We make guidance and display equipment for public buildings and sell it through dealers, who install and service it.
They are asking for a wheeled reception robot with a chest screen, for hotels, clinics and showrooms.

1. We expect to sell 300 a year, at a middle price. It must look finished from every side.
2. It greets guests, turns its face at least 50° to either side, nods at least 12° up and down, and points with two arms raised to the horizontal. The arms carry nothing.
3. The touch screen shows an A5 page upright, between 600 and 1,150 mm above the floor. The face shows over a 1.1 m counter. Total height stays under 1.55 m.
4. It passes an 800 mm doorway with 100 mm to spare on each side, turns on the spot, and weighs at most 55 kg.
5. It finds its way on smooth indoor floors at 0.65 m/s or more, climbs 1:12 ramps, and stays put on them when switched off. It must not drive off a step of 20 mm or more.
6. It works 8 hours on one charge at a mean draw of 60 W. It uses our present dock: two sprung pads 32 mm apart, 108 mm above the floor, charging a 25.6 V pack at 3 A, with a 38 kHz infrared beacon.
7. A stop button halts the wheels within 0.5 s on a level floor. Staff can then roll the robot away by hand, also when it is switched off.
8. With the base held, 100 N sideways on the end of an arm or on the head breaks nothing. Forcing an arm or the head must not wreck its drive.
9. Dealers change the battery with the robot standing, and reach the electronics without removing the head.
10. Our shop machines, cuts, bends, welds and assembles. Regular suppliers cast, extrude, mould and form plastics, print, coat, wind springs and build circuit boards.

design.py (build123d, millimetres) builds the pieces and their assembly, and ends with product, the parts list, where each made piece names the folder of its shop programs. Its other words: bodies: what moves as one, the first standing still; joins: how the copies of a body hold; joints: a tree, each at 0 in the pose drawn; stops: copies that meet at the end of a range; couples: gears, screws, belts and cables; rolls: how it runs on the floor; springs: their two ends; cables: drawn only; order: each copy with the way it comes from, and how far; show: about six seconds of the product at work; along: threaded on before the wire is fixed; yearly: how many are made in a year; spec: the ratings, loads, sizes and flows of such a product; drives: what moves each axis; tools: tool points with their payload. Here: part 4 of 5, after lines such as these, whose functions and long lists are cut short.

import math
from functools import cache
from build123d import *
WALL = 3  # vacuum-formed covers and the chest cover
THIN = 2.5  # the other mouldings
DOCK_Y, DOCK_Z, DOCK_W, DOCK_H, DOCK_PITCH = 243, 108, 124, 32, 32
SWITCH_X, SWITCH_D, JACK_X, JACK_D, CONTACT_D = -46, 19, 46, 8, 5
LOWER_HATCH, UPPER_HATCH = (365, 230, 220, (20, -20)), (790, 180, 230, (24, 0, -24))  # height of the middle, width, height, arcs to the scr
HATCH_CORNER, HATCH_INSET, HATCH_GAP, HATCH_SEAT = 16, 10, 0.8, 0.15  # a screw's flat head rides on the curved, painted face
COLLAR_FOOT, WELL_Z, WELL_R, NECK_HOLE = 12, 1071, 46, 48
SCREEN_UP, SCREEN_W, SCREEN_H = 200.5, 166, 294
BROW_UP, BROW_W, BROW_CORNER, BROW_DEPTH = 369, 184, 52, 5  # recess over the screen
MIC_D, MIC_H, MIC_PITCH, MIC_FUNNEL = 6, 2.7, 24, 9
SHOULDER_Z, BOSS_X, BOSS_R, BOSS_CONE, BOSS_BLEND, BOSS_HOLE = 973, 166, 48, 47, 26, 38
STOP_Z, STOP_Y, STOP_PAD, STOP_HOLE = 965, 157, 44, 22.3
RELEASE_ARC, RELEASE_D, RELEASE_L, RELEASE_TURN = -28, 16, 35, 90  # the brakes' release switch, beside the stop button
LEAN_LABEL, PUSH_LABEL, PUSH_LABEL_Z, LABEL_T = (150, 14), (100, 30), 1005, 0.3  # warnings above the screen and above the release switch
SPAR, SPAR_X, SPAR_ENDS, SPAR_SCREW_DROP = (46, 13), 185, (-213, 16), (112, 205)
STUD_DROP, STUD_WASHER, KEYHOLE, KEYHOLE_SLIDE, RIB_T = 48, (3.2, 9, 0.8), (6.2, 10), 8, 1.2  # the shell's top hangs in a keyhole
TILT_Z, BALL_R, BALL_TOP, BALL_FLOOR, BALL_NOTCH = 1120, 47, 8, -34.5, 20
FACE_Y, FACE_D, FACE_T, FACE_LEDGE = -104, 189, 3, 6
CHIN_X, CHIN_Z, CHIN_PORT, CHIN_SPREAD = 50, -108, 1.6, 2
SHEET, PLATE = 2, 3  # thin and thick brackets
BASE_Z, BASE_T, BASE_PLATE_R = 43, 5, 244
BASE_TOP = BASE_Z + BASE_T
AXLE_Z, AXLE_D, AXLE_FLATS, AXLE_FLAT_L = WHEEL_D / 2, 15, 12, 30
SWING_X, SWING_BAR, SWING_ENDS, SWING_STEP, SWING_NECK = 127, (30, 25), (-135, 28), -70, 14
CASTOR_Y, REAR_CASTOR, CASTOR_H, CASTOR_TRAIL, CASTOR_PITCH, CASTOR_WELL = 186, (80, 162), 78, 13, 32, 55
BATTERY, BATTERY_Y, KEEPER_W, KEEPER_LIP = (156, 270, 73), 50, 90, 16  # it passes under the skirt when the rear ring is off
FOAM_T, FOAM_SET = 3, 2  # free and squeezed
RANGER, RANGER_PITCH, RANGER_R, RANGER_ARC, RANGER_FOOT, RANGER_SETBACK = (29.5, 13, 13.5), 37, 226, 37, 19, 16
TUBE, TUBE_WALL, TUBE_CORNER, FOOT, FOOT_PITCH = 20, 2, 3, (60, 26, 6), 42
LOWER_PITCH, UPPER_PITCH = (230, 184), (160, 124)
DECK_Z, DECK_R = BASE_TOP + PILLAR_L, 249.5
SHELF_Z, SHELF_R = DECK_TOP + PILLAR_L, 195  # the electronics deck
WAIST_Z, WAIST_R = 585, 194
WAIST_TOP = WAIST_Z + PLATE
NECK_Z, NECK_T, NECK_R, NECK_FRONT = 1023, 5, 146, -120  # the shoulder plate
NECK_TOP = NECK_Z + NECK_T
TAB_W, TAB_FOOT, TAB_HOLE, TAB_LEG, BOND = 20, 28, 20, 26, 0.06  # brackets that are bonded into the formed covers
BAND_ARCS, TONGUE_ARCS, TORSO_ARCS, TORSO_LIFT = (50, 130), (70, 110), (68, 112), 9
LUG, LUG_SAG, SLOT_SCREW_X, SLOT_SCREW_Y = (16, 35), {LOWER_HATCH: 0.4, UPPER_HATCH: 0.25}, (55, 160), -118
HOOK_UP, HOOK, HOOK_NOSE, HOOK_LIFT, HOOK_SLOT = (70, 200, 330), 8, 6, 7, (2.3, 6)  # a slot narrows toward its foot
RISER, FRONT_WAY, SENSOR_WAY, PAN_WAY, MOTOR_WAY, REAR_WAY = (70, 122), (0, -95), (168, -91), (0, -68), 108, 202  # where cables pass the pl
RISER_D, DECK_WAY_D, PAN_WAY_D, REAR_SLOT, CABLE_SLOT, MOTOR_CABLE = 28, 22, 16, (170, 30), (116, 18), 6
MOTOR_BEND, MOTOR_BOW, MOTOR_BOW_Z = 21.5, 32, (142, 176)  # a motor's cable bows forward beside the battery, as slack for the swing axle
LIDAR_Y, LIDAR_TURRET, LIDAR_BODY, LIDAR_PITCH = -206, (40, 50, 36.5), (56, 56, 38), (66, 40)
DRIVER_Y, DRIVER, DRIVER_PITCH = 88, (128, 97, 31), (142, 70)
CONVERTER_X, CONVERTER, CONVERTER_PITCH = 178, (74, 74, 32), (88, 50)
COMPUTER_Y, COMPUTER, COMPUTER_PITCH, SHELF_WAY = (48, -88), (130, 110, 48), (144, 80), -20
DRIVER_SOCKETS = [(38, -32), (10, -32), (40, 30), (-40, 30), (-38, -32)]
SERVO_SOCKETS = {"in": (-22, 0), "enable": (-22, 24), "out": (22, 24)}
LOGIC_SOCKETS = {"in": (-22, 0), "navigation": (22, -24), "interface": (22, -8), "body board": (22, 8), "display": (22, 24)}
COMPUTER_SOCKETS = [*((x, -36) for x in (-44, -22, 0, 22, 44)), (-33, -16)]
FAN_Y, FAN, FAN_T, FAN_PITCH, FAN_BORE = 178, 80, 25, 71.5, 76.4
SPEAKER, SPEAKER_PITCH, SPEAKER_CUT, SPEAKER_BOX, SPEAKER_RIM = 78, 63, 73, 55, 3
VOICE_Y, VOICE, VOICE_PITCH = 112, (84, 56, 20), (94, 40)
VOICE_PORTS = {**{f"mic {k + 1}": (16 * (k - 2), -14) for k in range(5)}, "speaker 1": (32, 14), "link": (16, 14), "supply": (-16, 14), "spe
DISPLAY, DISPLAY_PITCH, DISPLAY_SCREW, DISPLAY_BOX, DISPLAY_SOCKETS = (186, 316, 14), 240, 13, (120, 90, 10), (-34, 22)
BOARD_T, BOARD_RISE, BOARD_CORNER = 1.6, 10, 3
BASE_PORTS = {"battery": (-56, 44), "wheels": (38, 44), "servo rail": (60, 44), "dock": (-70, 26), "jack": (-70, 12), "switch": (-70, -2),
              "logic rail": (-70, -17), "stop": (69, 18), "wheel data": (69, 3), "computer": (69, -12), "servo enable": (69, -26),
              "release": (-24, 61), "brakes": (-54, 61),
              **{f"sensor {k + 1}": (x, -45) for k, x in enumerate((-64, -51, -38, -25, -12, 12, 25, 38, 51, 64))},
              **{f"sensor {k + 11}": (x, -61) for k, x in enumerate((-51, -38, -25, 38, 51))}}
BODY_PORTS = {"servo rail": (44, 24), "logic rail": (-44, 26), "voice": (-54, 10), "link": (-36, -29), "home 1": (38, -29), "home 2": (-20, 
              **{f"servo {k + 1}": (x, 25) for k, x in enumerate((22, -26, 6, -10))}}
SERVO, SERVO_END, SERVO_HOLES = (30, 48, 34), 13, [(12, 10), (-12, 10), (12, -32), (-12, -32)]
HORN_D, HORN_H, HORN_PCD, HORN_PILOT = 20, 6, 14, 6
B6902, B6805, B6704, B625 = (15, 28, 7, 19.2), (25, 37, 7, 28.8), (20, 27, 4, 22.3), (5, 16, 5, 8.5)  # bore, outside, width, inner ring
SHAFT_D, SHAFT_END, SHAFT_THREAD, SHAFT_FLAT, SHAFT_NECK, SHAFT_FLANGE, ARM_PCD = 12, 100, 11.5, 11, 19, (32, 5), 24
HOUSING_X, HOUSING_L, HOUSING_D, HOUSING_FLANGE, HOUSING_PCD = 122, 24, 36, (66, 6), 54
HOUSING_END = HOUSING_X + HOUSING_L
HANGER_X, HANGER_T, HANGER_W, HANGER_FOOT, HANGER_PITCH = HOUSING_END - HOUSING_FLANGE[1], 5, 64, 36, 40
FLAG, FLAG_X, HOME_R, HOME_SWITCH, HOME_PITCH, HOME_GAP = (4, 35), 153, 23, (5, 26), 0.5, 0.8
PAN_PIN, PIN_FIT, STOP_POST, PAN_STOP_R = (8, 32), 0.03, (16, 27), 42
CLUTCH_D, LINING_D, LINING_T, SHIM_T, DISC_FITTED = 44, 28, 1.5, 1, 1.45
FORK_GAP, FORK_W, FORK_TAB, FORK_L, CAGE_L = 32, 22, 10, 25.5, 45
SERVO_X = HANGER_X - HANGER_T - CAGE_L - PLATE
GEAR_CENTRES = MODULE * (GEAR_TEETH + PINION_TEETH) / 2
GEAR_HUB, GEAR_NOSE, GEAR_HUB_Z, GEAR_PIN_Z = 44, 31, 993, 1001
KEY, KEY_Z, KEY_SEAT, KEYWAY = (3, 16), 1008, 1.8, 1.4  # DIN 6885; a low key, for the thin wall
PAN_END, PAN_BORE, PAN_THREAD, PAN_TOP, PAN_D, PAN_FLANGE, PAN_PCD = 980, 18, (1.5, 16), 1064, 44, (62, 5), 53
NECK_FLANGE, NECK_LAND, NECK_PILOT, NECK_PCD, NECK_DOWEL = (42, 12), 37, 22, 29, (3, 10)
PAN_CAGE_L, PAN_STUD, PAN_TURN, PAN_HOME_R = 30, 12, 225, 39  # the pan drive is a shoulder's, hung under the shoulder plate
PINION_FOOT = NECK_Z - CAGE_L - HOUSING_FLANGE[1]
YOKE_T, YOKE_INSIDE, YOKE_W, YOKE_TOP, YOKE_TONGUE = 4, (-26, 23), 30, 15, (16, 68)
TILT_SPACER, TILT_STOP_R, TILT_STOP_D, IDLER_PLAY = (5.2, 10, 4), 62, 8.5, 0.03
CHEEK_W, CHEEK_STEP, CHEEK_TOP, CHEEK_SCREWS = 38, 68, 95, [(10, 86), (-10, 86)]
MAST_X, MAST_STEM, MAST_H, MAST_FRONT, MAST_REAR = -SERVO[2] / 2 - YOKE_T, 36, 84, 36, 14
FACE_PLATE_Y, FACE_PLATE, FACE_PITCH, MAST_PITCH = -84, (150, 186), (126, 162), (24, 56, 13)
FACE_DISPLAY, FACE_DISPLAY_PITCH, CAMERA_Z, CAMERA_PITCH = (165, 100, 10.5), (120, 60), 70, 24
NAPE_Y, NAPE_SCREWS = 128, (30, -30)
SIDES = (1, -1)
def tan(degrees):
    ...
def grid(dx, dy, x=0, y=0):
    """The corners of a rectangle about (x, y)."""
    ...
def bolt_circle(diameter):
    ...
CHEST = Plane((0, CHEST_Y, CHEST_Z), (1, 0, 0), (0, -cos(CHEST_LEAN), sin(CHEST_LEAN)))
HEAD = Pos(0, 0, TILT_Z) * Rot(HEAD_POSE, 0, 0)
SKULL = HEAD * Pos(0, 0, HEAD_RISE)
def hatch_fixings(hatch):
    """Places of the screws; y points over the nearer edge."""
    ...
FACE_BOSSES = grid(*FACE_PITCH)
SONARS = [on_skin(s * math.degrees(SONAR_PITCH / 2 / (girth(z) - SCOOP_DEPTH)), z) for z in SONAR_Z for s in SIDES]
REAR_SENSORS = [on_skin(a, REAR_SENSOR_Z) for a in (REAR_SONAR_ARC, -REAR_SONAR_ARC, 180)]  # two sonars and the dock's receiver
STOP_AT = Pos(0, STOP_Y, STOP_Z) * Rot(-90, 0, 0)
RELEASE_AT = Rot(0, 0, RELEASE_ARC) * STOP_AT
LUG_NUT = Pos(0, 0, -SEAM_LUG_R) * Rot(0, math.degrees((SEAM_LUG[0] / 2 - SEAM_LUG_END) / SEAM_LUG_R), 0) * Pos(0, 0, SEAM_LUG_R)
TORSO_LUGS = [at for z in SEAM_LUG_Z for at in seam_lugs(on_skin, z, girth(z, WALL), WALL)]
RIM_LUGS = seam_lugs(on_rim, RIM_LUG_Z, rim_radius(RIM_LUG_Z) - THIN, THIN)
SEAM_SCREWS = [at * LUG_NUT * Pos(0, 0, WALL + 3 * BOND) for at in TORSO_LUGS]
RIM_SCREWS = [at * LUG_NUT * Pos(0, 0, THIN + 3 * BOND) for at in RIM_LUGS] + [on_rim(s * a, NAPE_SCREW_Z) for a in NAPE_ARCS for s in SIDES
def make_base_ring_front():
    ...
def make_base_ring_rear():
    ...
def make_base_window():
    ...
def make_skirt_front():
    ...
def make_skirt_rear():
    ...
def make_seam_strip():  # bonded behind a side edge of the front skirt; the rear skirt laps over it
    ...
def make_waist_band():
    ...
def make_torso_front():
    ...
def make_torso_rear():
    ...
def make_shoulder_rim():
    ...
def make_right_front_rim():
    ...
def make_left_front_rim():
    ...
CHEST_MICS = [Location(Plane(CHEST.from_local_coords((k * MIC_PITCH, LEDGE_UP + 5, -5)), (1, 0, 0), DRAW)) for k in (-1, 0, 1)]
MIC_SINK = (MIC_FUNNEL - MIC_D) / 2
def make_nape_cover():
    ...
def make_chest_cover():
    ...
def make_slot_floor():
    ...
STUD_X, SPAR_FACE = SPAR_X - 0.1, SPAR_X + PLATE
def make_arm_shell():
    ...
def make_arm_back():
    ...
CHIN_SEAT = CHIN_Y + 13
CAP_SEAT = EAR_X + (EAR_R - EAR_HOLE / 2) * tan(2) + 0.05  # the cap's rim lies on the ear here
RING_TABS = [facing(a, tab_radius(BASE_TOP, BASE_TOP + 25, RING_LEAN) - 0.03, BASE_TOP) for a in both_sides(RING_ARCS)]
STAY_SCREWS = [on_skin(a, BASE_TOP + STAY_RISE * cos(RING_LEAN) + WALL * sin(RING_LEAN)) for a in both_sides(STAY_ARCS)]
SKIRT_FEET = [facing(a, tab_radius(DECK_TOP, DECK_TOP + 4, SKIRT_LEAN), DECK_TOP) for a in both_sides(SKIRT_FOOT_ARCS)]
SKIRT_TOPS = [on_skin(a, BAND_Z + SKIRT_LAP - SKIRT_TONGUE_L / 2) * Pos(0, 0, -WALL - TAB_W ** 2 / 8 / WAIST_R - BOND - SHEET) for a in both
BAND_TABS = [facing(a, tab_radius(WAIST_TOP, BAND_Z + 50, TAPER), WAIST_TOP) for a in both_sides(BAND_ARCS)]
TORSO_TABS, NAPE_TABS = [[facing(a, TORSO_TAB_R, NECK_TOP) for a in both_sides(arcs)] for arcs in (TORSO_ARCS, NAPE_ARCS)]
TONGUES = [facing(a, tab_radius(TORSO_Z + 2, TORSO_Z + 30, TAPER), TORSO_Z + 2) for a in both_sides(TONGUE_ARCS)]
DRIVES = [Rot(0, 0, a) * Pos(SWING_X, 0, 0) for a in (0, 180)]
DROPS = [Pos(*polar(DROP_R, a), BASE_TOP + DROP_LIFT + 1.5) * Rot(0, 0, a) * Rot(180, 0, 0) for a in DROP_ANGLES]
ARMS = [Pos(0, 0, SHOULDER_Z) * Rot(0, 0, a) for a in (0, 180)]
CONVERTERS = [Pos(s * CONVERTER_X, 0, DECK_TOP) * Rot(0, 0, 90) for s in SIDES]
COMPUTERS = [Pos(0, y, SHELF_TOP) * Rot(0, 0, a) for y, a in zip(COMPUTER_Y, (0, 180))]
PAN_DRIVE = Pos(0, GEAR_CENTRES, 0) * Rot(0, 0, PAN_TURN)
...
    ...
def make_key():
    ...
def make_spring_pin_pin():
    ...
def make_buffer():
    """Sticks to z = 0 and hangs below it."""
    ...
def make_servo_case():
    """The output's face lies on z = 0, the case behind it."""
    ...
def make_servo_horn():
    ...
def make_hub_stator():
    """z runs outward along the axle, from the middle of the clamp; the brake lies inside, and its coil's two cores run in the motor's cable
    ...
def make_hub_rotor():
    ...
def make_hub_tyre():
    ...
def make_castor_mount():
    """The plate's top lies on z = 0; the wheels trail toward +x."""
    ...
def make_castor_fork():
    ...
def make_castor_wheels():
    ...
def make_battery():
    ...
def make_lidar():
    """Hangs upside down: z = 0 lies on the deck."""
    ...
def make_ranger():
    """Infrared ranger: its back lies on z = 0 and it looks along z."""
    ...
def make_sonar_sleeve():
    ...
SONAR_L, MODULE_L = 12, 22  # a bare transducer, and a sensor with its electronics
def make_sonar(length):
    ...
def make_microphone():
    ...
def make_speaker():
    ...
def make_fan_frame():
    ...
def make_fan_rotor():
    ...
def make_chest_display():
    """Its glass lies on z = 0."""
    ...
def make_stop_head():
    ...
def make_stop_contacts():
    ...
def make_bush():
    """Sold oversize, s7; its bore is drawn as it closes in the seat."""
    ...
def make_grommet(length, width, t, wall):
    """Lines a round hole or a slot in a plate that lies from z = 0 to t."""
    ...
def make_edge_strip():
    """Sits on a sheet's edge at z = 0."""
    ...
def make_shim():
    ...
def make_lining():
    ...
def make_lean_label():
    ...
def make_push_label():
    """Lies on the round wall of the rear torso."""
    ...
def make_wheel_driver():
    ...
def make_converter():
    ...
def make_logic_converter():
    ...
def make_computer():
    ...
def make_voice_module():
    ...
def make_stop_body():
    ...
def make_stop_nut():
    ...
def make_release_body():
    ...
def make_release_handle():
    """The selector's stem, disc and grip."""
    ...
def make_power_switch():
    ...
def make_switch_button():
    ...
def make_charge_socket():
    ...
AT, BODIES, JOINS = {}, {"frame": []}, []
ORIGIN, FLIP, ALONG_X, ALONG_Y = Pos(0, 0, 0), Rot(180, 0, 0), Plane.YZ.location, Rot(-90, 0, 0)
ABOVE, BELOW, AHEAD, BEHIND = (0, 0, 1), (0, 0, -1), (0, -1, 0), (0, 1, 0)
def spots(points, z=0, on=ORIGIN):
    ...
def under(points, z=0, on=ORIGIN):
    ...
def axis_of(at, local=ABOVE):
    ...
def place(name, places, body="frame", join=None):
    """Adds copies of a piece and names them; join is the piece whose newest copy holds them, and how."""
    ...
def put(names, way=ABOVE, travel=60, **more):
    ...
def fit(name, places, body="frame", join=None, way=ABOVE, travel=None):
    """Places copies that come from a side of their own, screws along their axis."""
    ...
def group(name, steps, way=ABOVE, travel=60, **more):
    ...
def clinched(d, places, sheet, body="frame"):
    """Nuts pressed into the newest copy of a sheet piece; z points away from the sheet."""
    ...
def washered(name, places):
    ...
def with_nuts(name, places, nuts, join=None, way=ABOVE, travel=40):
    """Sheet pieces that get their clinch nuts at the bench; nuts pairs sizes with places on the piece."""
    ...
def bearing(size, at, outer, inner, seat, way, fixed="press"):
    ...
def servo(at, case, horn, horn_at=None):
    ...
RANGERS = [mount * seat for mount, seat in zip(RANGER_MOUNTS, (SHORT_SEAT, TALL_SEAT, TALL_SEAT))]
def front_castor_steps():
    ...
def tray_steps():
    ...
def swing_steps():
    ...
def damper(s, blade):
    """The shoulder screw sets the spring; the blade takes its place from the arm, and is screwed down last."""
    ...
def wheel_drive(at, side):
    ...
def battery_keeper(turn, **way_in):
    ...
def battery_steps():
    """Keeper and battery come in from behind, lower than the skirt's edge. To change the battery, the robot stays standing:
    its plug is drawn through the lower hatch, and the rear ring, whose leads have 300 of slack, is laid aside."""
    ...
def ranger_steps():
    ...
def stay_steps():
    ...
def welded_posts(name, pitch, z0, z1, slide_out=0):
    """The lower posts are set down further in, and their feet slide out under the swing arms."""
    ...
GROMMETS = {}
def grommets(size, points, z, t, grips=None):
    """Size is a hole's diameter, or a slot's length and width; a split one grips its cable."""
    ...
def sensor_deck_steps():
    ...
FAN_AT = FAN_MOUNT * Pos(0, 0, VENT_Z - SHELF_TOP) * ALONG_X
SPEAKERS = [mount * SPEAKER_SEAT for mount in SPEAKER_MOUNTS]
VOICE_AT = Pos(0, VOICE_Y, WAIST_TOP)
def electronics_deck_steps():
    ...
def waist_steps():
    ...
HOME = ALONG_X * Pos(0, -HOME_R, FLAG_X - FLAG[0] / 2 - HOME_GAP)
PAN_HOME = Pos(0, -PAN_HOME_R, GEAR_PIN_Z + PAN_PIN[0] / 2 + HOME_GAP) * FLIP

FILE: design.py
def arm_steps(arm, side):
    """The arm is built on its shaft at the bench."""
    axis, body = arm * ALONG_X, f"{side} arm"
    stud = under([(0, -STUD_DROP)], STUD_X, axis)
    shell = (fit("Arm shell", [arm], body) + fit("Stud washer", stud, body, travel=25)
             + fit("Tapping screw 2.9x9.5", [stud[0] * Pos(0, 0, STUD_WASHER[2])], body, travel=30))
    steps = (fit("Shoulder shaft", [axis], body) + fit("Arm spar", [axis * Pos(0, 0, SPAR_X)], body)
             + fit("Button screw M3x8", spots(bolt_circle(ARM_PCD), SPAR_FACE, axis), body) + fit("Arm back", [arm], body, way=(-1, 0, 0), travel=90)
             + group(f"{side} arm shell", shell, path=[[0, 0, KEYHOLE_SLIDE], list(axis_of(arm, (40, 0, 0)))])
             + fit("Tapping screw 2.9x13", under([(0, -drop) for drop in SPAR_SCREW_DROP], SPAR_X - THIN, axis), body, travel=30))
    return group(body, steps, axis_of(axis), 80)


def housed_bearings(axis, body):
    return (bearing(6902, axis * Pos(0, 0, HOUSING_END - B6902[2]), "frame", body, "Shoulder housing", ABOVE)
            + fit("Bearing spacer", [axis * Pos(0, 0, HOUSING_X + B6902[2])], body, way=BELOW)
            + bearing(6902, axis * Pos(0, 0, HOUSING_X), "frame", body, "Shoulder housing", BELOW))


def slip_clutch(foot, body):
    """Lies under foot, against the inner ring; it slips at 2 N m."""
    steps, z = [], 0
    for name, t in (("Shim", SHIM_T), ("Clutch washer", SHEET), ("Lining", LINING_T), ("Clutch plate", SHEET), ("Lining", LINING_T), ("Clutch washer", SHEET)):
        z -= t
        steps += fit(name, [foot * Pos(0, 0, z)], body, way=BELOW)
    middle = foot * Pos(0, 0, z - DISC_FITTED)
    steps += fit("Disc spring", [middle], body, way=BELOW) + fit("Disc spring", [middle * FLIP], body)
    return steps + fit("Clutch nut", [middle * FLIP * Pos(0, 0, DISC_FITTED)], body)


def forked_servo(name, face, horn, body):
    bench = (put(servo(face, "frame", body, horn)) + fit("Servo plate", [face]) + fit("Cap screw M2.5x8", spots(SERVO_HOLES, PLATE, face))
             + fit("Drive fork", [horn * Pos(0, 0, HORN_H)], body) + fit("Cap screw M2.5x6", spots(bolt_circle(HORN_PCD), HORN_H + SHEET, horn), body))
    return group(name, bench, axis_of(face, BELOW)) + fit("Cap screw M4x10", under(bolt_circle(HOUSING_PCD), 0, face))


def shoulder(arm, side):
    """A forced arm turns all round on its clutch; the switch then finds its flag again."""
    axis, body, circle = arm * ALONG_X, f"{side} arm", bolt_circle(HOUSING_PCD)
    face = axis * Pos(0, 0, SERVO_X)
    steps = (fit("Shoulder housing", [axis]) + fit("Home switch", [arm * HOME], way=BELOW) + fit("Home nut", [axis * Pos(0, -HOME_R, HOUSING_END)])
             + housed_bearings(axis, body) + fit("Shoulder hanger", [arm * Pos(HANGER_X, 0, NECK_Z - SHOULDER_Z) * FLIP], way=(-1, 0, 0))
             + fit("Cage standoff", spots(circle, SERVO_X + PLATE, axis), way=BELOW) + fit("Cap screw M4x16", spots(circle, HOUSING_END, axis))
             + arm_steps(arm, side)
             + fit("Flag pin", [axis * Pos(0, SHAFT_NECK / 2 - 0.5, FLAG_X) * Rot(90, 0, 0)], body, ("Shoulder shaft", "glue"))
             + slip_clutch(axis * Pos(0, 0, HOUSING_X), body) + forked_servo(f"{side} shoulder servo", face, face, body))
    return group(f"{side} shoulder", steps, BELOW) + fit("Cap screw M5x10", spots(carried([arm], HANGER_FIXINGS), NECK_TOP))


def pan_drive():
    """A forced head turns on the clutch as far as its stop posts; the switch over the pan pin then finds the middle again."""
    body, pinion, circle = "pan pinion", Pos(0, GEAR_CENTRES, 0), bolt_circle(HOUSING_PCD)
    housing, face = PAN_DRIVE * Pos(0, 0, PINION_FOOT + HOUSING_END) * FLIP, Pos(0, 0, PINION_FOOT - PAN_CAGE_L - PLATE)
    steps = (fit("Shoulder housing", [housing]) + housed_bearings(housing, body)
             + fit("Pan standoff", spots(PAN_POSTS, NECK_Z - CAGE_L, PAN_DRIVE))
             + fit("Button screw M4x12", spots([p for p in circle if p not in PAN_POSTS], NECK_Z - CAGE_L, PAN_DRIVE))
             + fit("Tray standoff", spots(circle, PINION_FOOT - PAN_CAGE_L, PAN_DRIVE), way=BELOW)
             + fit("Pan pinion", [pinion], body, travel=60) + slip_clutch(pinion * Pos(0, 0, PINION_FOOT), body)
             + forked_servo("pan servo", PAN_DRIVE * face, pinion * face, body))
    return group("pan drive", steps, BELOW, 70) + fit("Cap screw M4x10", spots(PAN_POSTS, NECK_TOP, PAN_DRIVE))


def pan_steps():
    """The housing's screws go in last: it is pushed toward the pinion against a 0.1 foil in the mesh, and drawn tight."""
    dowel = Pos(*DOWEL_AT, YOKE_Z + YOKE_T - NECK_DOWEL[1])
    shaft = fit("Pan shaft", [ORIGIN], "neck") + fit("Neck dowel", [dowel], "neck", ("Pan shaft", "press"))
    spindle = (fit("Pan housing", [ORIGIN]) + bearing(6805, Pos(0, 0, NECK_Z), "frame", "neck", "Pan housing", BELOW)
               + fit("Pan spacer", [Pos(0, 0, NECK_Z + B6805[2])], "neck")
               + bearing(6805, Pos(0, 0, PAN_TOP - B6805[2]), "frame", "neck", "Pan housing", ABOVE) + group("pan shaft", shaft, travel=90))
    gear = fit("Pan gear", [ORIGIN], "neck") + fit("Pan pin", [Pos(0, -B6805[0] / 2 - 0.5, GEAR_PIN_Z) * Rot(90, 0, 0)], "neck", ("Pan gear", "press"))
    return (fit("Stop post", spots(PAN_STOPS, NECK_Z - STOP_POST[1]), way=BELOW) + fit("Cap screw M6x16", spots(PAN_STOPS, NECK_TOP))
            + fit("Home switch", [PAN_HOME], way=BELOW) + fit("Home nut", under([(0, -PAN_HOME_R)], NECK_Z)) + group("pan spindle", spindle)
            + fit("Pan key", [Location(Plane((KEY_X, 0, KEY_Z), (0, 0, 1), (1, 0, 0)))], "neck", travel=10) + group("pan gear", gear, BELOW)
            + fit("Pan nut", [Pos(0, 0, GEAR_HUB_Z) * FLIP], "neck") + pan_drive()
            + fit("Cap screw M4x10", spots(bolt_circle(PAN_PCD), NECK_TOP + PAN_FLANGE[1])))


def shoulder_plate_steps():
    steps = (fit("Shoulder plate", [Pos(0, 0, NECK_Z)]) + grommets(PAN_WAY_D, [PAN_WAY], NECK_Z, NECK_T)
             + pan_steps() + shoulder(ARMS[0], "right") + shoulder(ARMS[1], "left"))
    return group("shoulder plate", steps, travel=360) + fit("Cap screw M6x12", spots(foot_holes(UPPER_PITCH), NECK_TOP))


def halves(places, side):
    return [at for at in places if at.position.Y * side > 0]


def bonded(name, places, cover, nut=False):
    """Bonded on a fixture that nests the cover by its skin and trimmed edges and pins the brackets where the frame has its holes;
    the adhesive takes up what the forming strays."""
    how = {"join": (cover, "glue"), "way": (-1, 0, 0), "travel": 15}
    return with_nuts(name, places, [(4, [Pos(-TAB_HOLE, 0, SHEET)])], **how) if nut else fit(name, places, **how)


def hatch_lugs(hatch, cover):
    hole = LUG[1] / 2 - HATCH_INSET
    places = [at * Pos(0, hole, -WALL - LUG_SAG[hatch] - SHEET) for at in hatch_fixings(hatch)]
    return with_nuts("Hatch lug", places, [(4, under([(0, -hole)]))], (cover, "glue"), BELOW)


def in_sleeves(sensor, places, cover):
    return [step for at in places for step in fit("Sonar sleeve", [at], join=(cover, "press"), way=BELOW) + fit(sensor, [at], join=("Sonar sleeve", "press"))]


def skirt_steps():
    """The halves stand on the sensor deck; the band comes down over their tongues."""
    steps = []
    for side, name in ((-1, "Skirt front"), (1, "Skirt rear")):
        half = fit(name, [ORIGIN]) + bonded("Skirt foot bracket", halves(SKIRT_FEET, side), name, nut=True)
        half += fit("Skirt tongue", halves(SKIRT_TOPS, side), join=(name, "glue"), way=BELOW, travel=15)
        if side < 0:
            half += bonded("Seam strip", [ORIGIN, Rot(0, 0, 180)], name) + in_sleeves("Sonar", SONARS, name)
        else:
            half += hatch_lugs(LOWER_HATCH, name) + in_sleeves("Rear sonar", REAR_SENSORS[:2], name) + in_sleeves("Dock receiver", REAR_SENSORS[2:], name)
        steps += group(name.lower(), half, (0, side, 0), 280)
    band = fit("Waist band", [ORIGIN]) + bonded("Band bracket", BAND_TABS, "Waist band")
    return (steps + washered("Button screw M4x8", under(tab_holes(SKIRT_FEET), DECK_Z))
            + group("waist band", band, travel=460) + washered("Button screw M4x8", spots(tab_holes(BAND_TABS), WAIST_TOP + SHEET)))


def dock(x):
    return Pos(x, DOCK_Y, DOCK_Z) * ALONG_Y


TERMINALS = [dock(s * DOCK_PITCH / 2) * Pos(0, 0, -WALL - NUTS["M5"][2]) * FLIP * Rot(0, 0, 90) for s in SIDES]


def ring_steps():
    front = (fit("Base ring front", [ORIGIN]) + bonded("Ring bracket", RING_TABS, "Base ring front", nut=True)
             + fit("Base window", [ORIGIN], join=("Base ring front", "glue"), way=AHEAD))
    contacts, behind = [dock(s * DOCK_PITCH / 2) for s in SIDES], Pos(0, 0, -WALL) * FLIP
    rear = (fit("Base ring rear", [ORIGIN]) + fit("Dock contact", contacts) + fit("Nut M5", [at * behind for at in contacts])
            + [step for at in TERMINALS for step in put(place("Terminal ring", [at]) + place("Terminal sleeve", [at]), AHEAD, 20)]
            + fit("Lock nut M5", [at * Pos(0, 0, RING_TERMINAL_T) for at in TERMINALS])
            + fit("Charge socket", [dock(JACK_X)]) + fit("Socket nut", [dock(JACK_X) * behind])
            + put(place("Power switch", [dock(SWITCH_X)]) + place("Switch button", [dock(SWITCH_X)], "switch button"), BEHIND)
            + fit("Switch nut", [dock(SWITCH_X) * behind]))
    return (group("ring front", front, AHEAD, 280) + washered("Button screw M4x10", under(tab_holes(RING_TABS), BASE_Z))
            + group("ring rear", rear, BEHIND, 280) + fit("Button screw M4x8", STAY_SCREWS))


DISPLAY_AT = Location(CHEST) * Pos(0, SCREEN_UP, -WALL - FOAM_SET)


def bonded_lugs(places, cover):
    return with_nuts("Seam lug", places, [(4, [LUG_NUT * Pos(0, 0, -SHEET - BOND) * FLIP])], (cover, "glue"), BELOW, 15)


def torso_steps():
    """The halves are screwed to each other first, and then to the shoulder plate through their floating holes."""
    behind = Pos(0, 0, -WALL) * FLIP
    front = (fit("Torso front", [ORIGIN]) + bonded("Torso bracket", halves(TORSO_TABS, -1), "Torso front")
             + bonded("Torso tongue", halves(TONGUES, -1), "Torso front") + bonded_lugs(TORSO_LUGS, "Torso front")
             + bonded("Right torso rail", [ORIGIN], "Torso front") + fit("Left torso rail", [ORIGIN], join=("Torso front", "glue"), way=(1, 0, 0), travel=15))
    rear = (fit("Torso rear", [ORIGIN]) + bonded("Torso bracket", halves(TORSO_TABS, 1), "Torso rear")
            + bonded("Torso tongue", halves(TONGUES, 1), "Torso rear") + hatch_lugs(UPPER_HATCH, "Torso rear")
            + with_nuts("Nape bracket", NAPE_TABS, [(4, under([(0, 0)], -SHEET, NAPE_NUT))], ("Torso rear", "glue"), (-1, 0, 0), 15)
            + put(place("Stop body", [STOP_AT]) + place("Stop head", [STOP_AT], "stop button"), BEHIND)
            + fit("Stop nut", [STOP_AT * behind]) + fit("Stop contacts", [STOP_AT], way=BELOW)
            + put(place("Release body", [RELEASE_AT]) + place("Release handle", [RELEASE_AT], "release handle"), axis_of(RELEASE_AT))
            + fit("Release nut", [RELEASE_AT * behind])
            + fit("Push label", [Rot(0, 0, RELEASE_ARC / 2) * Pos(0, 0, PUSH_LABEL_Z)], join=("Torso rear", "glue"), way=BEHIND, travel=15))
    return (group("torso front", front, path=[[0, 0, TORSO_LIFT], [0, -220, 0]]) + group("torso rear", rear, path=[[0, 0, TORSO_LIFT], [0, 220, 0]])
            + fit("Button screw M4x8", SEAM_SCREWS) + washered("Button screw M4x8", spots(tab_holes(TORSO_TABS + NAPE_TABS), NECK_TOP + SHEET)))


def cover_steps():
    """These go on after the head. Six screws at the back free the nape; the chest cover then lifts off its hooks with the display,
    and the torso's screws lie open."""
    glued, inward = ("Chest cover", "glue"), axis_of(DISPLAY_AT, BELOW)
    screws = [DISPLAY_AT * Pos(s * (RAIL_X + SHEET), k * DISPLAY_PITCH / 2, WALL + FOAM_SET - DISPLAY_SCREW) * Rot(0, 90 * s, 0) for s in SIDES for k in SIDES]
    laps = spots([(s * (NECK_HOLE + TAB_W + 2) / 2, 0) for s in SIDES], WELL_Z - WALL - BOND - SHEET)  # under the seam, beside the neck
    lean_label = Location(CHEST) * Pos(0, (SCREEN_UP + SCREEN_H / 2 + BROW_UP) / 2)  # midway between screen and brow
    chest = fit("Chest cover", [ORIGIN]) + fit("Lean label", [lean_label], join=glued, travel=15)
    for name, lug in zip(("Right front rim", "Left front rim"), RIM_LUGS):
        chest += fit(name, [ORIGIN], join=glued) + bonded_lugs([lug], name)
    chest += (fit("Skirt tongue", laps, join=glued, way=BELOW, travel=15) + fit("Microphone", [at * Pos(0, 0, -MIC_SINK) for at in CHEST_MICS], join=glued)
              + fit("Screen gasket", [DISPLAY_AT * Pos(0, 0, FOAM_SET - FOAM_T)], join=glued, way=BELOW)
              + fit("Right screen rail", [ORIGIN], join=glued, way=inward) + fit("Left screen rail", [ORIGIN], join=glued, way=inward)
              + fit("Chest display", [DISPLAY_AT], way=BELOW) + fit("Button screw M3x6", screws))
    nape = fit("Nape cover", [ORIGIN]) + fit("Shoulder rim", [ORIGIN], join=("Nape cover", "glue"))
    return (group("chest cover", chest, path=[list(axis_of(DISPLAY_AT, (0, HOOK_LIFT, 0))), list(axis_of(DISPLAY_AT, (0, 0, 12))), [0, -240, 0]])
            + group("nape cover", nape, path=[[0, 20, 0], [0, 60, 22], [0, 120, 0]]) + fit("Button screw M4x8", RIM_SCREWS))

NECK = Pos(0, 0, TILT_Z)
TILT_SERVO = Location(Plane((SERVO[2] / 2, 0, 0), (0, -1, 0), (1, 0, 0)))
FACE = SKULL * Pos(0, FACE_PLATE_Y + SHEET, 0) * Rot(90, 0, 0)
CHIN_MICS = [SKULL * Pos(s * CHIN_X, CHIN_SEAT - MIC_H, CHIN_Z) * Rot(90, 0, 0) for s in SIDES]


def neck_steps():
    """The horn alone places the head along the axis. Spacer and idler bearing follow through the yoke's leg; the bearing slides in its seat
    to wherever the bent leg stands, and retaining compound locks it there, free of thrust. The heads of two screws on spacers are the stops."""
    mast, front, gap = HEAD * ALONG_X, HEAD * TILT_SERVO, TILT_SPACER[2]
    idler = mast * Pos(0, 0, MAST_X) * FLIP
    plate = fit("Head carrier", [HEAD], "head") + clinched(5, [mast * Pos(0, 0, MAST_X + YOKE_T)], "Head carrier", "head")
    cheek = fit("Tilt cheek", [HEAD], "head") + bearing(6704, front * Pos(0, 0, 0.5), "head", "neck", "Tilt cheek", ABOVE)
    carrier = (put(servo(front, "head", "neck", NECK * TILT_SERVO)) + group("carrier plate", plate, (-1, 0, 0))
               + fit("Cap screw M2.5x8", under([(x, -y) for x, y in SERVO_HOLES], MAST_X, mast), "head")
               + group("cheek", cheek, (1, 0, 0)) + fit("Cap screw M2.5x8", spots(SERVO_HOLES[2:], YOKE_T, front), "head")
               + fit("Button screw M4x8", spots(CHEEK_SCREWS, MAST_X + 2 * YOKE_T, mast), "head")
               + fit("Tilt spacer", under(TILT_STOPS, MAST_X, mast), "head") + fit("Cap screw M5x8", under(TILT_STOPS, MAST_X - gap, mast), "head"))
    return (fit("Neck ball", [NECK], "neck") + fit("Tilt yoke", [NECK], "neck", travel=60)
            + fit("Cap screw M3x10", spots(bolt_circle(NECK_PCD), YOKE_Z + YOKE_T), "neck") + group("head carrier", carrier, path=[[-1.7, 0, 0], [0, 0, 100]])
            + fit("Cap screw M2.5x8", spots(bolt_circle(HORN_PCD), HORN_H + YOKE_T, NECK * TILT_SERVO), "neck")
            + group("idler", fit("Cap screw M5x16", [idler * Pos(0, 0, gap + B625[2])], "head")
                    + bearing(625, idler * Pos(0, 0, gap), "neck", "head", "Tilt yoke", BELOW, "glue")
                    + fit("Tilt spacer", [idler], "head", way=BELOW), axis_of(idler), 40))


def head_steps():
    front = (fit("Head front", [SKULL], "head") + fit("Microphone", CHIN_MICS, "head", ("Head front", "glue"), BELOW, 15)
             + fit("Face window", [SKULL * Pos(0, FACE_Y + FACE_T, 0) * Rot(90, 0, 0)], "head", ("Head front", "glue")))
    steps = (fit("Face plate", [FACE], "head") + fit("Button screw M4x6", spots(MAST_FIXINGS, SHEET, FACE), "head")
             + fit("Face display", [FACE * Pos(0, 0, SHEET)], "head") + fit("Cap screw M3x6", under(grid(*FACE_DISPLAY_PITCH), 0, FACE), "head")
             + fit("Camera", [FACE * Pos(0, CAMERA_Z, SHEET)], "head") + fit("Cap screw M2.5x6", under(CAMERA_FIXINGS, 0, FACE), "head")
             + group("head front", front, axis_of(SKULL, AHEAD), 160) + fit("Tapping screw 2.9x9.5", under(FACE_BOSSES, 0, FACE), "head")
             + put(place("Head rear", [SKULL], "head"), path=[list(axis_of(SKULL, (0, 8, 0))), [0, 150, 55]])
             + fit("Button screw M4x8", [SKULL * Pos(0, NAPE_Y + THIN, z) * ALONG_Y for z in NAPE_SCREWS], "head"))
    return steps + fit("Ear cap", [SKULL * Pos(s * CAP_SEAT, 0, 0) * Rot(0, 90 * s, 0) for s in SIDES], "head", ("Head front", "snap"))


ORDER = (fit("Base plate", [Pos(0, 0, BASE_Z)]) + front_castor_steps() + ranger_steps() + stay_steps() + swing_steps() + damper(1, BLADES[0]) + damper(-1, BLADES[1])
         + welded_posts("Lower post", LOWER_PITCH, BASE_TOP, WAIST_Z, TUBE) + fit("Button screw M6x12", under(foot_holes(LOWER_PITCH), BASE_Z))
         + tray_steps() + wheel_drive(DRIVES[0], "right") + wheel_drive(DRIVES[1], "left") + battery_keeper(180)
         + sensor_deck_steps() + battery_steps() + electronics_deck_steps() + waist_steps() + skirt_steps() + ring_steps()
         + shoulder_plate_steps() + torso_steps() + neck_steps() + head_steps() + cover_steps()
         + fit("Lower hatch", [ORIGIN], way=BEHIND) + fit("Upper hatch", [ORIGIN], way=BEHIND)
         + fit("Button screw M4x8", [at * Pos(0, 0, HATCH_SEAT) for hatch in (LOWER_HATCH, UPPER_HATCH) for at in hatch_fixings(hatch)]))


# ==== Cables
# Each line is a whole lead with all its cores; plugs, ties and slack loops are left out
def cable(d, *route, finish="black rubber", bend=None):
    """Straight runs with round bends; a name in the route is the body that carries the points after it."""
    body, bodies, points = "frame", [], []
    for item in route:
        if isinstance(item, str):
            body = item
        else:
            bodies.append(body)
            points.append(Vector(item))
    ways = [(b - a).normalized() for a, b in zip(points, points[1:])]
    through = [(bodies[0], points[0], ways[0])]
    for body, corner, before, after in zip(bodies[1:], points[1:], ways, ways[1:]):
        reach = (bend or 3.2 * d) * tan(before.get_angle(after) / 2)
        through += [(body, corner - before * reach, before), (body, corner + after * reach, after)]
    through.append((bodies[-1], points[-1], ways[-1]))
    return {"d": d, "finish": finish, "through": [[body, [round(v, 2) for v in p], [round(v, 3) for v in way]] for body, p, way in through]}


def point(at, *local):
    return (at * Pos(*local)).position


def drop(end, z):
    """From height z straight down to a port."""
    return (end.X, end.Y, z), end


def rise(start, z):
    return drop(start, z)[::-1]


def base_port(name, shift=0):
    return point(AT["Base board"][0], BASE_PORTS[name][0], BASE_PORTS[name][1] + shift, BOARD_T)


def body_port(name):
    return point(AT["Body board"][0], *BODY_PORTS[name], BOARD_T)


def voice_port(name):
    return point(VOICE_AT, *VOICE_PORTS[name], VOICE[2] + 1)


DRIVER_AT = [point(AT["Wheel driver"][0], *p, DRIVER[2] + 1) for p in DRIVER_SOCKETS]
SERVO_SUPPLY, LOGIC_SUPPLY = [{name: point(at, *p, CONVERTER[2] + 1) for name, p in plugs.items()} for at, plugs in zip(CONVERTERS, (SERVO_SOCKETS, LOGIC_SOCKETS))]
NAVIGATION, INTERFACE = [[point(at, *p, COMPUTER[2] + 1) for p in COMPUTER_SOCKETS] for at in COMPUTERS]
RED, GREY = "red rubber", "grey rubber"
AXLE_END = SWING_X - AXLE_FLAT_L / 2 - 3


def from_dock(d, x, depth, lane, end):
    return cable(d, point(dock(x), 0, 0, -depth), (x, REAR_WAY, DOCK_Z), (x, REAR_WAY, lane), *drop(end, lane), finish=RED)


def from_contact(terminal, lane, end, finish):
    start = point(terminal, RING_TERMINAL_F + RING_TERMINAL_H, 0, RING_TERMINAL_BARREL / 2)
    return cable(2.5, *rise(start, start.Z + 24), (start.X, REAR_WAY, start.Z + 24), (start.X, REAR_WAY, lane), *drop(end, lane), finish=finish)


def base_cables():
    x, y = -62, REAR_WAY + 6
    cables = [
        cable(7, (x, BATTERY_Y + BATTERY[1] / 2, 135), (x, y, 135), (x, y, 248), *drop(base_port("battery"), 248), finish=RED),
        from_contact(TERMINALS[1], 272, base_port("dock", 2.5), RED), from_contact(TERMINALS[0], 278, base_port("dock", -2.5), "black rubber"),
        from_dock(3.5, JACK_X, 13, 285, base_port("jack")), from_dock(4, SWITCH_X, 28, 293, base_port("switch")),
        cable(5.5, *rise(base_port("wheels"), 256), *drop(DRIVER_AT[0], 256), finish=RED),
        cable(3, *rise(base_port("wheel data"), 280), *drop(DRIVER_AT[1], 280), finish=GREY),
        cable(4.5, *rise(base_port("servo rail"), 250), (100, -22, 250), *drop(SERVO_SUPPLY["in"], 250), finish=RED),
        cable(2.5, *rise(base_port("servo enable"), 268), *drop(SERVO_SUPPLY["enable"], 268), finish="yellow rubber"),
        cable(4.5, *rise(base_port("logic rail"), 250), *drop(LOGIC_SUPPLY["in"], 250), finish=RED)]
    for s, socket in ((1, 2), (-1, 3)):
        x, (top, back) = s * (AXLE_END - MOTOR_BEND - 0.3), MOTOR_BOW_Z
        cables.append(cable(MOTOR_CABLE, "swing axle", (s * AXLE_END, 0, AXLE_Z), (x, 0, AXLE_Z), (x, -MOTOR_BOW, AXLE_Z + MOTOR_BOW), "frame", (x, -MOTOR_BOW, top),
                            (s * MOTOR_WAY, 0, back), (s * MOTOR_WAY, 0, 262), *drop(DRIVER_AT[socket], 262), bend=MOTOR_BEND))
    return cables


def release_cables():
    """The release switch's two wires, and the three-core lead from the base board to the driver's brake terminals."""
    cables = []
    for dx in (-1.25, 1.25):
        start, inside = (point(RELEASE_AT, dx, 0, -RELEASE_L - run) for run in (0, 22))
        x, y = RISER[0] - 7 + dx, RISER[1]
        cables.append(cable(1.6, start, *rise(inside, 880), (x, y, 680), (x, y, 310), *drop(base_port("release") + Vector(dx, 0), 310), finish=RED))
    return cables + [cable(3.5, *rise(base_port("brakes"), 242), *drop(DRIVER_AT[4], 242), finish=RED)]


def sensor_cables():
    top, back = (0, RANGER[1] / 2 + 6, 3), (0, RANGER[1] / 2 + 3, 0)
    floor = [(point(DROPS[1], *back), 1, -1, 0), (point(RANGERS[2], *top), 2, -1, 1), (point(RANGERS[0], *top), 3, -1, 2),
             (point(DROPS[0], *back), 10, 1, 0), (point(RANGERS[1], *top), 9, 1, 1)]
    cables = []
    for start, port, s, k in floor:
        way, low, lane = (s * (SENSOR_WAY[0] + 4 - 4 * k), SENSOR_WAY[1] + 4 - 4 * k), 124 + 6 * k, 232 + 7 * k
        cables.append(cable(2.5, *rise(start, low), (*way, low), (*way, lane), (s * 132, -74, lane), *drop(base_port(f"sensor {port}"), lane), finish=GREY))
    for at, x, lane, port in ((DROPS[2], 72, 292, 8), (DROPS[3], -74, 300, 11), (DROPS[4], 30, 264, 14)):
        cables.append(cable(2.5, *rise(point(at, *back), 170), (x, REAR_WAY, 170), (x, REAR_WAY, lane), *drop(base_port(f"sensor {port}"), lane), finish=GREY))
    for at, port in zip(SONARS, (6, 5, 7, 4)):
        start, inside = point(at, 0, 0, -SONAR_L), point(at, 0, 0, -SONAR_L - 12)
        lane = inside.Z if inside.Z < SHELF_Z else 290
        down = [] if inside.Z < SHELF_Z else [(inside.X, inside.Y, lane)]
        cables.append(cable(2.5, start, inside, *down, *drop(base_port(f"sensor {port}"), lane), finish=GREY))
    for at, lane, port in zip(REAR_SENSORS, (312, 312, 258), (15, 12, 13)):
        start, inside = point(at, 0, 0, -MODULE_L), point(at, 0, 0, -MODULE_L - 10)
        cables.append(cable(2.5, start, *rise(inside, lane), *drop(base_port(f"sensor {port}"), lane), finish=GREY))
    return cables


def to_shelf(d, start, lane, end, finish):
    return cable(d, *rise(start, lane), (end.X, SHELF_WAY, lane), (end.X, SHELF_WAY, 420), *drop(end, 420), finish=finish)


def through_waist(start):
    return *rise(start, 450), (start.X, FRONT_WAY[1], 520)


def to_display(x):
    return [point(DISPLAY_AT, x, y, -DISPLAY[2] - DISPLAY_BOX[2] / 2) for y in (-110, 6 - DISPLAY_BOX[1] / 2)]


def shelf_cables():
    x, y = RISER
    return [
        to_shelf(4, point(AT["Lidar"][0], 0, 14, LIDAR_BODY[2] + 1), 275, NAVIGATION[2], GREY), to_shelf(4, base_port("computer"), 305, NAVIGATION[4], GREY),
        to_shelf(4.5, LOGIC_SUPPLY["navigation"], 306, NAVIGATION[0], RED), to_shelf(4.5, LOGIC_SUPPLY["interface"], 320, INTERFACE[3], RED),
        cable(4.5, *rise(NAVIGATION[3], 440), *drop(INTERFACE[2], 440), finish=GREY),
        *[cable(1.5, *rise(point(FAN_AT, dx, FAN / 2 - 0.2, FAN_T / 2), 460), *drop(NAVIGATION[1] + Vector(-dx, 0), 460), finish=finish)
          for dx, finish in ((-1.5, RED), (1.5, "black rubber"))],
        cable(6, *rise(SERVO_SUPPLY["out"], 300), (140, y, 300), (x, y, 300), (x, y, 640), *drop(body_port("servo rail"), 640), finish=RED),
        cable(4, *rise(LOGIC_SUPPLY["body board"], 300), (-150, y + 2, 300), (-x - 8, y + 2, 300), (-x - 8, y + 2, 640), *drop(body_port("logic rail"), 640), finish=RED),
        cable(4, *rise(LOGIC_SUPPLY["display"], 288), (-160, y - 8, 288), (2 - x, y - 8, 288), (2 - x, y - 8, 700), (-34, 40, 700), (-34, -120, 700), *to_display(DISPLAY_SOCKETS[0]), finish=RED),
        cable(5, point(STOP_AT, -5, 19, -36), (-5, STOP_Y - 36, 900), (6 - x, y + 4, 820), (6 - x, y + 4, 322), *drop(base_port("stop"), 322), finish="yellow rubber"),
        cable(4, *through_waist(INTERFACE[4]), (INTERFACE[4].X, FRONT_WAY[1], 642), *drop(body_port("link"), 642), finish=GREY),
        cable(6, *through_waist(INTERFACE[1]), (INTERFACE[1].X, FRONT_WAY[1], 690), *to_display(DISPLAY_SOCKETS[1])),
        cable(4, *through_waist(INTERFACE[5]), (INTERFACE[5].X, FRONT_WAY[1], 648), *drop(voice_port("link"), 648), finish=GREY),
        cable(4, *rise(body_port("voice"), 632), *drop(voice_port("supply"), 632), finish=RED)]


def torso_cables():
    socket = (0, SERVO_END - SERVO[1] + 3, -SERVO[2] / 2)
    pan, *shoulders, _ = [point(at, *socket) for at in AT["Servo case"]]
    clear, home = point(AT["Servo case"][0], 0, socket[1] - 18, socket[2]), point(PAN_HOME, 0, 0, -HOME_SWITCH[1])
    cables = [cable(3.5, pan, *rise(clear, 670), *drop(body_port("servo 3"), 670)),
              cable(2, *rise(home, NECK_TOP + 16), (*PAN_WAY, NECK_TOP + 16), (*PAN_WAY, 760), *drop(body_port("home 3"), 700), finish=GREY)]
    for k in range(2):
        cables.append(cable(3.5, *rise(shoulders[k], 662), *drop(body_port(f"servo {k + 1}"), 662)))
        home, bend = (point(ARMS[k] * HOME, 0, 0, -HOME_SWITCH[1] - run) for run in (0, 7))
        cables.append(cable(2, home, *rise(bend, 900), *drop(body_port(f"home {k + 1}"), 720), finish=GREY))
        box, bend = (point(SPEAKERS[k], 0, 0, -SPEAKER_BOX - run) for run in (0, 14))
        cables.append(cable(3, box, *rise(bend, 685), *drop(voice_port(f"speaker {k + 1}"), 685)))
    for k, at in enumerate(CHEST_MICS, 2):
        inside = point(at, 0, 0, -16)
        cables.append(cable(1.5, point(at, 0, 0, -MIC_SINK - MIC_H), inside, *drop(voice_port(f"mic {k}"), inside.Z), finish=GREY))
    return cables


def through_neck(x, y, z, out):
    """Up the pan shaft, and out under the tilt servo."""
    return (x, y, PAN_END - 90), "neck", (x, y, z), (x, out, z), "head", point(HEAD, x, out, 56)


def head_cables():
    def face(x, y):
        return point(FACE, x, y, -24), point(FACE, x, y, SHEET)

    cables = [
        cable(4.5, *through_waist(INTERFACE[0]), (INTERFACE[0].X, FRONT_WAY[1], 800), *through_neck(3.5, 2, 1100, -30), *face(FACE_WAY, -2.3)),
        cable(3.5, *rise(body_port("servo 4"), 840), *through_neck(-3.5, -2, 1100, 28), point(HEAD, -3.5, 0, 56), point(HEAD, -3.5, 0, SERVO[1] - SERVO_END - 3)),
        cable(3, "head", *face(FACE_WAY, 2.7)[::-1], *face(0, CAMERA_Z))]
    for at, port, x in zip(CHIN_MICS, (5, 1), (-0.4, -2.6)):
        *up, _ = through_neck(x, -6.5, 1096, -24)
        cables.append(cable(1.5, *rise(voice_port(f"mic {port}"), 840), *up, point(HEAD, x, -24, 8), point(HEAD, x, -42, 22), point(at, 0, 0, -20), point(at, 0, 0, -MIC_H), finish=GREY))
    return cables


CABLES = base_cables() + release_cables() + sensor_cables() + shelf_cables() + torso_cables() + head_cables()

if __name__ == "__main__":
    assembly = Compound(children=[
        *[at * make_base_plate() for at in AT["Base plate"]],  # Base plate
        *[at * make_castor_mount() for at in AT["Castor mount"]],  # Castor mount
        *[at * make_castor_fork() for at in AT["Castor fork"]],  # Castor fork
        *[at * make_castor_wheels() for at in AT["Castor wheels"]],  # Castor wheels
        *[at * make_castor_bridge() for at in AT["Castor bridge"]],  # Castor bridge
        *[at * make_clinch_nut(5) for at in AT["Clinch nut M5"]],  # Clinch nut M5
        *[at * make_nut("M4", locking=True) for at in AT["Lock nut M4"]],  # Lock nut M4
        *[at * make_swing_shaft() for at in AT["Swing shaft"]],  # Swing shaft
        *[at * make_right_swing_arm() for at in AT["Right swing arm"]],  # Right swing arm
        *[at * make_left_swing_arm() for at in AT["Left swing arm"]],  # Left swing arm
        *[at * make_spring_pin_pin() for at in AT["Swing pin"]],  # Swing pin
        *[at * make_pivot_block() for at in AT["Pivot block"]],  # Pivot block
        *[at * make_buffer() for at in AT["Buffer"]],  # Buffer
        *[at * make_bush() for at in AT["Bush"]],  # Bush
        *[at * make_hub_stator() for at in AT["Hub stator"]],  # Hub stator
        *[at * make_hub_rotor() for at in AT["Hub rotor"]],  # Hub rotor
        *[at * make_hub_tyre() for at in AT["Hub tyre"]],  # Hub tyre
        *[at * make_axle_clamp() for at in AT["Axle clamp"]],  # Axle clamp
        *[at * make_spring_post() for at in AT["Spring post"]],  # Spring post
        *[at * make_wheel_spring() for at in AT["Wheel spring"]],  # Wheel spring
        *[at * make_spring_bridge() for at in AT["Spring bridge"]],  # Spring bridge
        *[at * make_damper_blade() for at in AT["Damper blade"]],  # Damper blade
        *[at * make_damper_screw() for at in AT["Damper screw"]],  # Damper screw
        *[at * make_damper_spring() for at in AT["Damper spring"]],  # Damper spring
        *[at * make_damper_washer() for at in AT["Damper washer"]],  # Damper washer
        *[at * make_damper_pad() for at in AT["Damper pad"]],  # Damper pad
        *[at * make_battery_tray() for at in AT["Battery tray"]],  # Battery tray
        *[at * make_edge_strip() for at in AT["Edge strip"]],  # Edge strip
        *[at * make_standoff(4, CASTOR_H - BASE_TOP) for at in AT["Tray standoff"]],  # Tray standoff
        *[at * make_battery_keeper() for at in AT["Battery keeper"]],  # Battery keeper
        *[at * make_battery_pad() for at in AT["Battery pad"]],  # Battery pad
        *[at * make_short_ranger_bracket() for at in AT["Short ranger bracket"]],  # Short ranger bracket
        *[at * make_clinch_nut(3) for at in AT["Clinch nut M3"]],  # Clinch nut M3
        *[at * make_tall_ranger_bracket() for at in AT["Tall ranger bracket"]],  # Tall ranger bracket
        *[at * make_ranger() for at in AT["Ranger"]],  # Ranger
        *[at * make_sensor_spacer() for at in AT["Sensor spacer"]],  # Sensor spacer
        *[at * make_ranger() for at in AT["Drop sensor"]],  # Drop sensor
        *[at * make_lower_post() for at in AT["Lower post"]],  # Lower post
        *[at * make_post_foot() for at in AT["Post foot"]],  # Post foot
        *[at * make_sensor_deck() for at in AT["Sensor deck"]],  # Sensor deck
        *[at * make_clinch_nut(4) for at in AT["Clinch nut M4"]],  # Clinch nut M4
        *[at * make_grommet(*GROMMETS["Cable grip"]) for at in AT["Cable grip"]],  # Cable grip
        *[at * make_grommet(*GROMMETS["Grommet 22x2"]) for at in AT["Grommet 22x2"]],  # Grommet 22x2
        *[at * make_grommet(*GROMMETS["Edge guard 170x2"]) for at in AT["Edge guard 170x2"]],  # Edge guard 170x2
        *[at * make_pillar() for at in AT["Pillar"]],  # Pillar
        *[at * make_lidar() for at in AT["Lidar"]],  # Lidar
        *[at * make_slot_floor() for at in AT["Slot floor"]],  # Slot floor
        *[at * make_standoff(3, BOARD_RISE, 6) for at in AT["Board standoff"]],  # Board standoff
        *[at * make_base_board() for at in AT["Base board"]],  # Base board
        *[at * make_wheel_driver() for at in AT["Wheel driver"]],  # Wheel driver
        *[at * make_converter() for at in AT["Converter"]],  # Converter
        *[at * make_logic_converter() for at in AT["Logic converter"]],  # Logic converter
        *[at * make_electronics_deck() for at in AT["Electronics deck"]],  # Electronics deck
        *[at * make_grommet(*GROMMETS["Grommet 28x2"]) for at in AT["Grommet 28x2"]],  # Grommet 28x2
        *[at * make_grommet(*GROMMETS["Edge guard 116x2"]) for at in AT["Edge guard 116x2"]],  # Edge guard 116x2
        *[at * make_computer() for at in AT["Navigation computer"]],  # Navigation computer
        *[at * make_computer() for at in AT["Interface computer"]],  # Interface computer
        *[at * make_fan_bracket() for at in AT["Fan bracket"]],  # Fan bracket
        *[at * make_fan_frame() for at in AT["Fan frame"]],  # Fan frame
        *[at * make_fan_rotor() for at in AT["Fan rotor"]],  # Fan rotor
        *[at * make_waist_plate() for at in AT["Waist plate"]],  # Waist plate
        *[at * make_grommet(*GROMMETS["Grommet 28x3"]) for at in AT["Grommet 28x3"]],  # Grommet 28x3
        *[at * make_grommet(*GROMMETS["Edge guard 116x3"]) for at in AT["Edge guard 116x3"]],  # Edge guard 116x3
        *[at * make_body_board() for at in AT["Body board"]],  # Body board
        *[at * make_speaker_bracket() for at in AT["Speaker bracket"]],  # Speaker bracket
        *[at * make_speaker() for at in AT["Speaker"]],  # Speaker
        *[at * make_speaker_duct() for at in AT["Speaker duct"]],  # Speaker duct
        *[at * make_speaker_gasket() for at in AT["Speaker gasket"]],  # Speaker gasket
        *[at * make_voice_module() for at in AT["Voice module"]],  # Voice module
        *[at * make_upper_post() for at in AT["Upper post"]],  # Upper post
        *[at * make_shoulder_plate() for at in AT["Shoulder plate"]],  # Shoulder plate
        *[at * make_grommet(*GROMMETS["Grommet 16x5"]) for at in AT["Grommet 16x5"]],  # Grommet 16x5
        *[at * make_stop_post() for at in AT["Stop post"]],  # Stop post
        *[at * make_pan_housing() for at in AT["Pan housing"]],  # Pan housing
        *[at * make_outer_ring(B6805) for at in AT["Bearing 6805 outer"]],  # Bearing 6805 outer
        *[at * make_inner_ring(B6805) for at in AT["Bearing 6805 inner"]],  # Bearing 6805 inner
        *[at * make_servo_case() for at in AT["Servo case"]],  # Servo case
        *[at * make_servo_horn() for at in AT["Servo horn"]],  # Servo horn
        *[at * make_pan_shaft() for at in AT["Pan shaft"]],  # Pan shaft
        *[at * make_pan_gear() for at in AT["Pan gear"]],  # Pan gear
        *[at * make_dowel(*PAN_PIN) for at in AT["Pan pin"]],  # Pan pin
        *[at * make_pan_spacer() for at in AT["Pan spacer"]],  # Pan spacer
        *[at * make_key() for at in AT["Pan key"]],  # Pan key
        *[at * make_shaft_nut(*PAN_NUT) for at in AT["Pan nut"]],  # Pan nut
        *[at * make_dowel(*NECK_DOWEL) for at in AT["Neck dowel"]],  # Neck dowel
        *[at * make_pan_pinion() for at in AT["Pan pinion"]],  # Pan pinion
        *[at * make_shoulder_housing() for at in AT["Shoulder housing"]],  # Shoulder housing
        *[at * make_home_switch() for at in AT["Home switch"]],  # Home switch
        *[at * make_nut("M5x0.5") for at in AT["Home nut"]],  # Home nut
        *[at * make_outer_ring(B6902) for at in AT["Bearing 6902 outer"]],  # Bearing 6902 outer
        *[at * make_inner_ring(B6902) for at in AT["Bearing 6902 inner"]],  # Bearing 6902 inner
        *[at * make_bearing_spacer() for at in AT["Bearing spacer"]],  # Bearing spacer
        *[at * make_shoulder_hanger() for at in AT["Shoulder hanger"]],  # Shoulder hanger
        *[at * make_standoff(4, CAGE_L) for at in AT["Cage standoff"]],  # Cage standoff
        *[at * make_shoulder_shaft() for at in AT["Shoulder shaft"]],  # Shoulder shaft
        *[at * make_dowel(*FLAG) for at in AT["Flag pin"]],  # Flag pin
        *[at * make_shim() for at in AT["Shim"]],  # Shim
        *[at * make_clutch_washer() for at in AT["Clutch washer"]],  # Clutch washer
        *[at * make_lining() for at in AT["Lining"]],  # Lining
        *[at * make_clutch_plate() for at in AT["Clutch plate"]],  # Clutch plate
        *[at * make_disc_spring() for at in AT["Disc spring"]],  # Disc spring
        *[at * make_shaft_nut(*CLUTCH_NUT) for at in AT["Clutch nut"]],  # Clutch nut
        *[at * make_servo_plate() for at in AT["Servo plate"]],  # Servo plate
        *[at * make_drive_fork() for at in AT["Drive fork"]],  # Drive fork
        *[at * make_standoff(4, CAGE_L, PAN_STUD) for at in AT["Pan standoff"]],  # Pan standoff
        *[at * make_battery() for at in AT["Battery"]],  # Battery
        *[at * make_waist_band() for at in AT["Waist band"]],  # Waist band
        *[at * make_band_bracket() for at in AT["Band bracket"]],  # Band bracket
        *[at * make_skirt_front() for at in AT["Skirt front"]],  # Skirt front
        *[at * make_skirt_foot_bracket() for at in AT["Skirt foot bracket"]],  # Skirt foot bracket
        *[at * make_skirt_tongue() for at in AT["Skirt tongue"]],  # Skirt tongue
        *[at * make_seam_strip() for at in AT["Seam strip"]],  # Seam strip

        *[at * make_sonar_sleeve() for at in AT["Sonar sleeve"]],  # Sonar sleeve
        *[at * make_sonar(SONAR_L) for at in AT["Sonar"]],  # Sonar
        *[at * make_sonar(MODULE_L) for at in AT["Rear sonar"]],  # Rear sonar
        *[at * make_sonar(MODULE_L) for at in AT["Dock receiver"]],  # Dock receiver
        *[at * make_skirt_rear() for at in AT["Skirt rear"]],  # Skirt rear
        *[at * make_hatch_lug() for at in AT["Hatch lug"]],  # Hatch lug
        *[at * make_base_ring_front() for at in AT["Base ring front"]],  # Base ring front
        *[at * make_ring_bracket() for at in AT["Ring bracket"]],  # Ring bracket
        *[at * make_ring_stay() for at in AT["Ring stay"]],  # Ring stay
        *[at * make_base_window() for at in AT["Base window"]],  # Base window
        *[at * make_base_ring_rear() for at in AT["Base ring rear"]],  # Base ring rear
        *[at * make_dock_contact() for at in AT["Dock contact"]],  # Dock contact
        *[at * make_nut("M5") for at in AT["Nut M5"]],  # Nut M5
        *[at * make_ring_terminal_terminal() for at in AT["Terminal ring"]],  # Terminal ring
        *[at * make_ring_terminal_sleeve() for at in AT["Terminal sleeve"]],  # Terminal sleeve
        *[at * make_nut("M5", locking=True) for at in AT["Lock nut M5"]],  # Lock nut M5
        *[at * make_charge_socket() for at in AT["Charge socket"]],  # Charge socket
        *[at * make_nut("M8x1") for at in AT["Socket nut"]],  # Socket nut
        *[at * make_power_switch() for at in AT["Power switch"]],  # Power switch
        *[at * make_switch_button() for at in AT["Switch button"]],  # Switch button
        *[at * make_nut("M19x1") for at in AT["Switch nut"]],  # Switch nut
        *[at * make_arm_back() for at in AT["Arm back"]],  # Arm back
        *[at * make_arm_spar() for at in AT["Arm spar"]],  # Arm spar
        *[at * make_arm_shell() for at in AT["Arm shell"]],  # Arm shell
        *[at * make_stud_washer() for at in AT["Stud washer"]],  # Stud washer
        *[at * make_torso_front() for at in AT["Torso front"]],  # Torso front
        *[at * make_torso_bracket() for at in AT["Torso bracket"]],  # Torso bracket
        *[at * make_torso_tongue() for at in AT["Torso tongue"]],  # Torso tongue
        *[at * make_seam_lug() for at in AT["Seam lug"]],  # Seam lug
        *[at * make_right_torso_rail() for at in AT["Right torso rail"]],  # Right torso rail
        *[at * make_left_torso_rail() for at in AT["Left torso rail"]],  # Left torso rail
        *[at * make_nape_bracket() for at in AT["Nape bracket"]],  # Nape bracket
        *[at * make_torso_rear() for at in AT["Torso rear"]],  # Torso rear
        *[at * make_stop_body() for at in AT["Stop body"]],  # Stop body
        *[at * make_stop_head() for at in AT["Stop head"]],  # Stop head
        *[at * make_stop_nut() for at in AT["Stop nut"]],  # Stop nut
        *[at * make_stop_contacts() for at in AT["Stop contacts"]],  # Stop contacts
        *[at * make_release_body() for at in AT["Release body"]],  # Release body
        *[at * make_release_handle() for at in AT["Release handle"]],  # Release handle
        *[at * make_nut("M16x1") for at in AT["Release nut"]],  # Release nut
        *[at * make_push_label() for at in AT["Push label"]],  # Push label
        *[at * make_chest_cover() for at in AT["Chest cover"]],  # Chest cover
        *[at * make_shoulder_rim() for at in AT["Shoulder rim"]],  # Shoulder rim
        *[at * make_nape_cover() for at in AT["Nape cover"]],  # Nape cover
        *[at * make_right_front_rim() for at in AT["Right front rim"]],  # Right front rim
        *[at * make_left_front_rim() for at in AT["Left front rim"]],  # Left front rim
        *[at * make_microphone() for at in AT["Microphone"]],  # Microphone
        *[at * make_screen_gasket() for at in AT["Screen gasket"]],  # Screen gasket
        *[at * make_right_screen_rail() for at in AT["Right screen rail"]],  # Right screen rail
        *[at * make_left_screen_rail() for at in AT["Left screen rail"]],  # Left screen rail
        *[at * make_chest_display() for at in AT["Chest display"]],  # Chest display
        *[at * make_lean_label() for at in AT["Lean label"]],  # Lean label
        *[at * make_head_carrier() for at in AT["Head carrier"]],  # Head carrier
        *[at * make_tilt_yoke() for at in AT["Tilt yoke"]],  # Tilt yoke
        *[at * make_tilt_cheek() for at in AT["Tilt cheek"]],  # Tilt cheek
        *[at * make_outer_ring(B6704) for at in AT["Bearing 6704 outer"]],  # Bearing 6704 outer
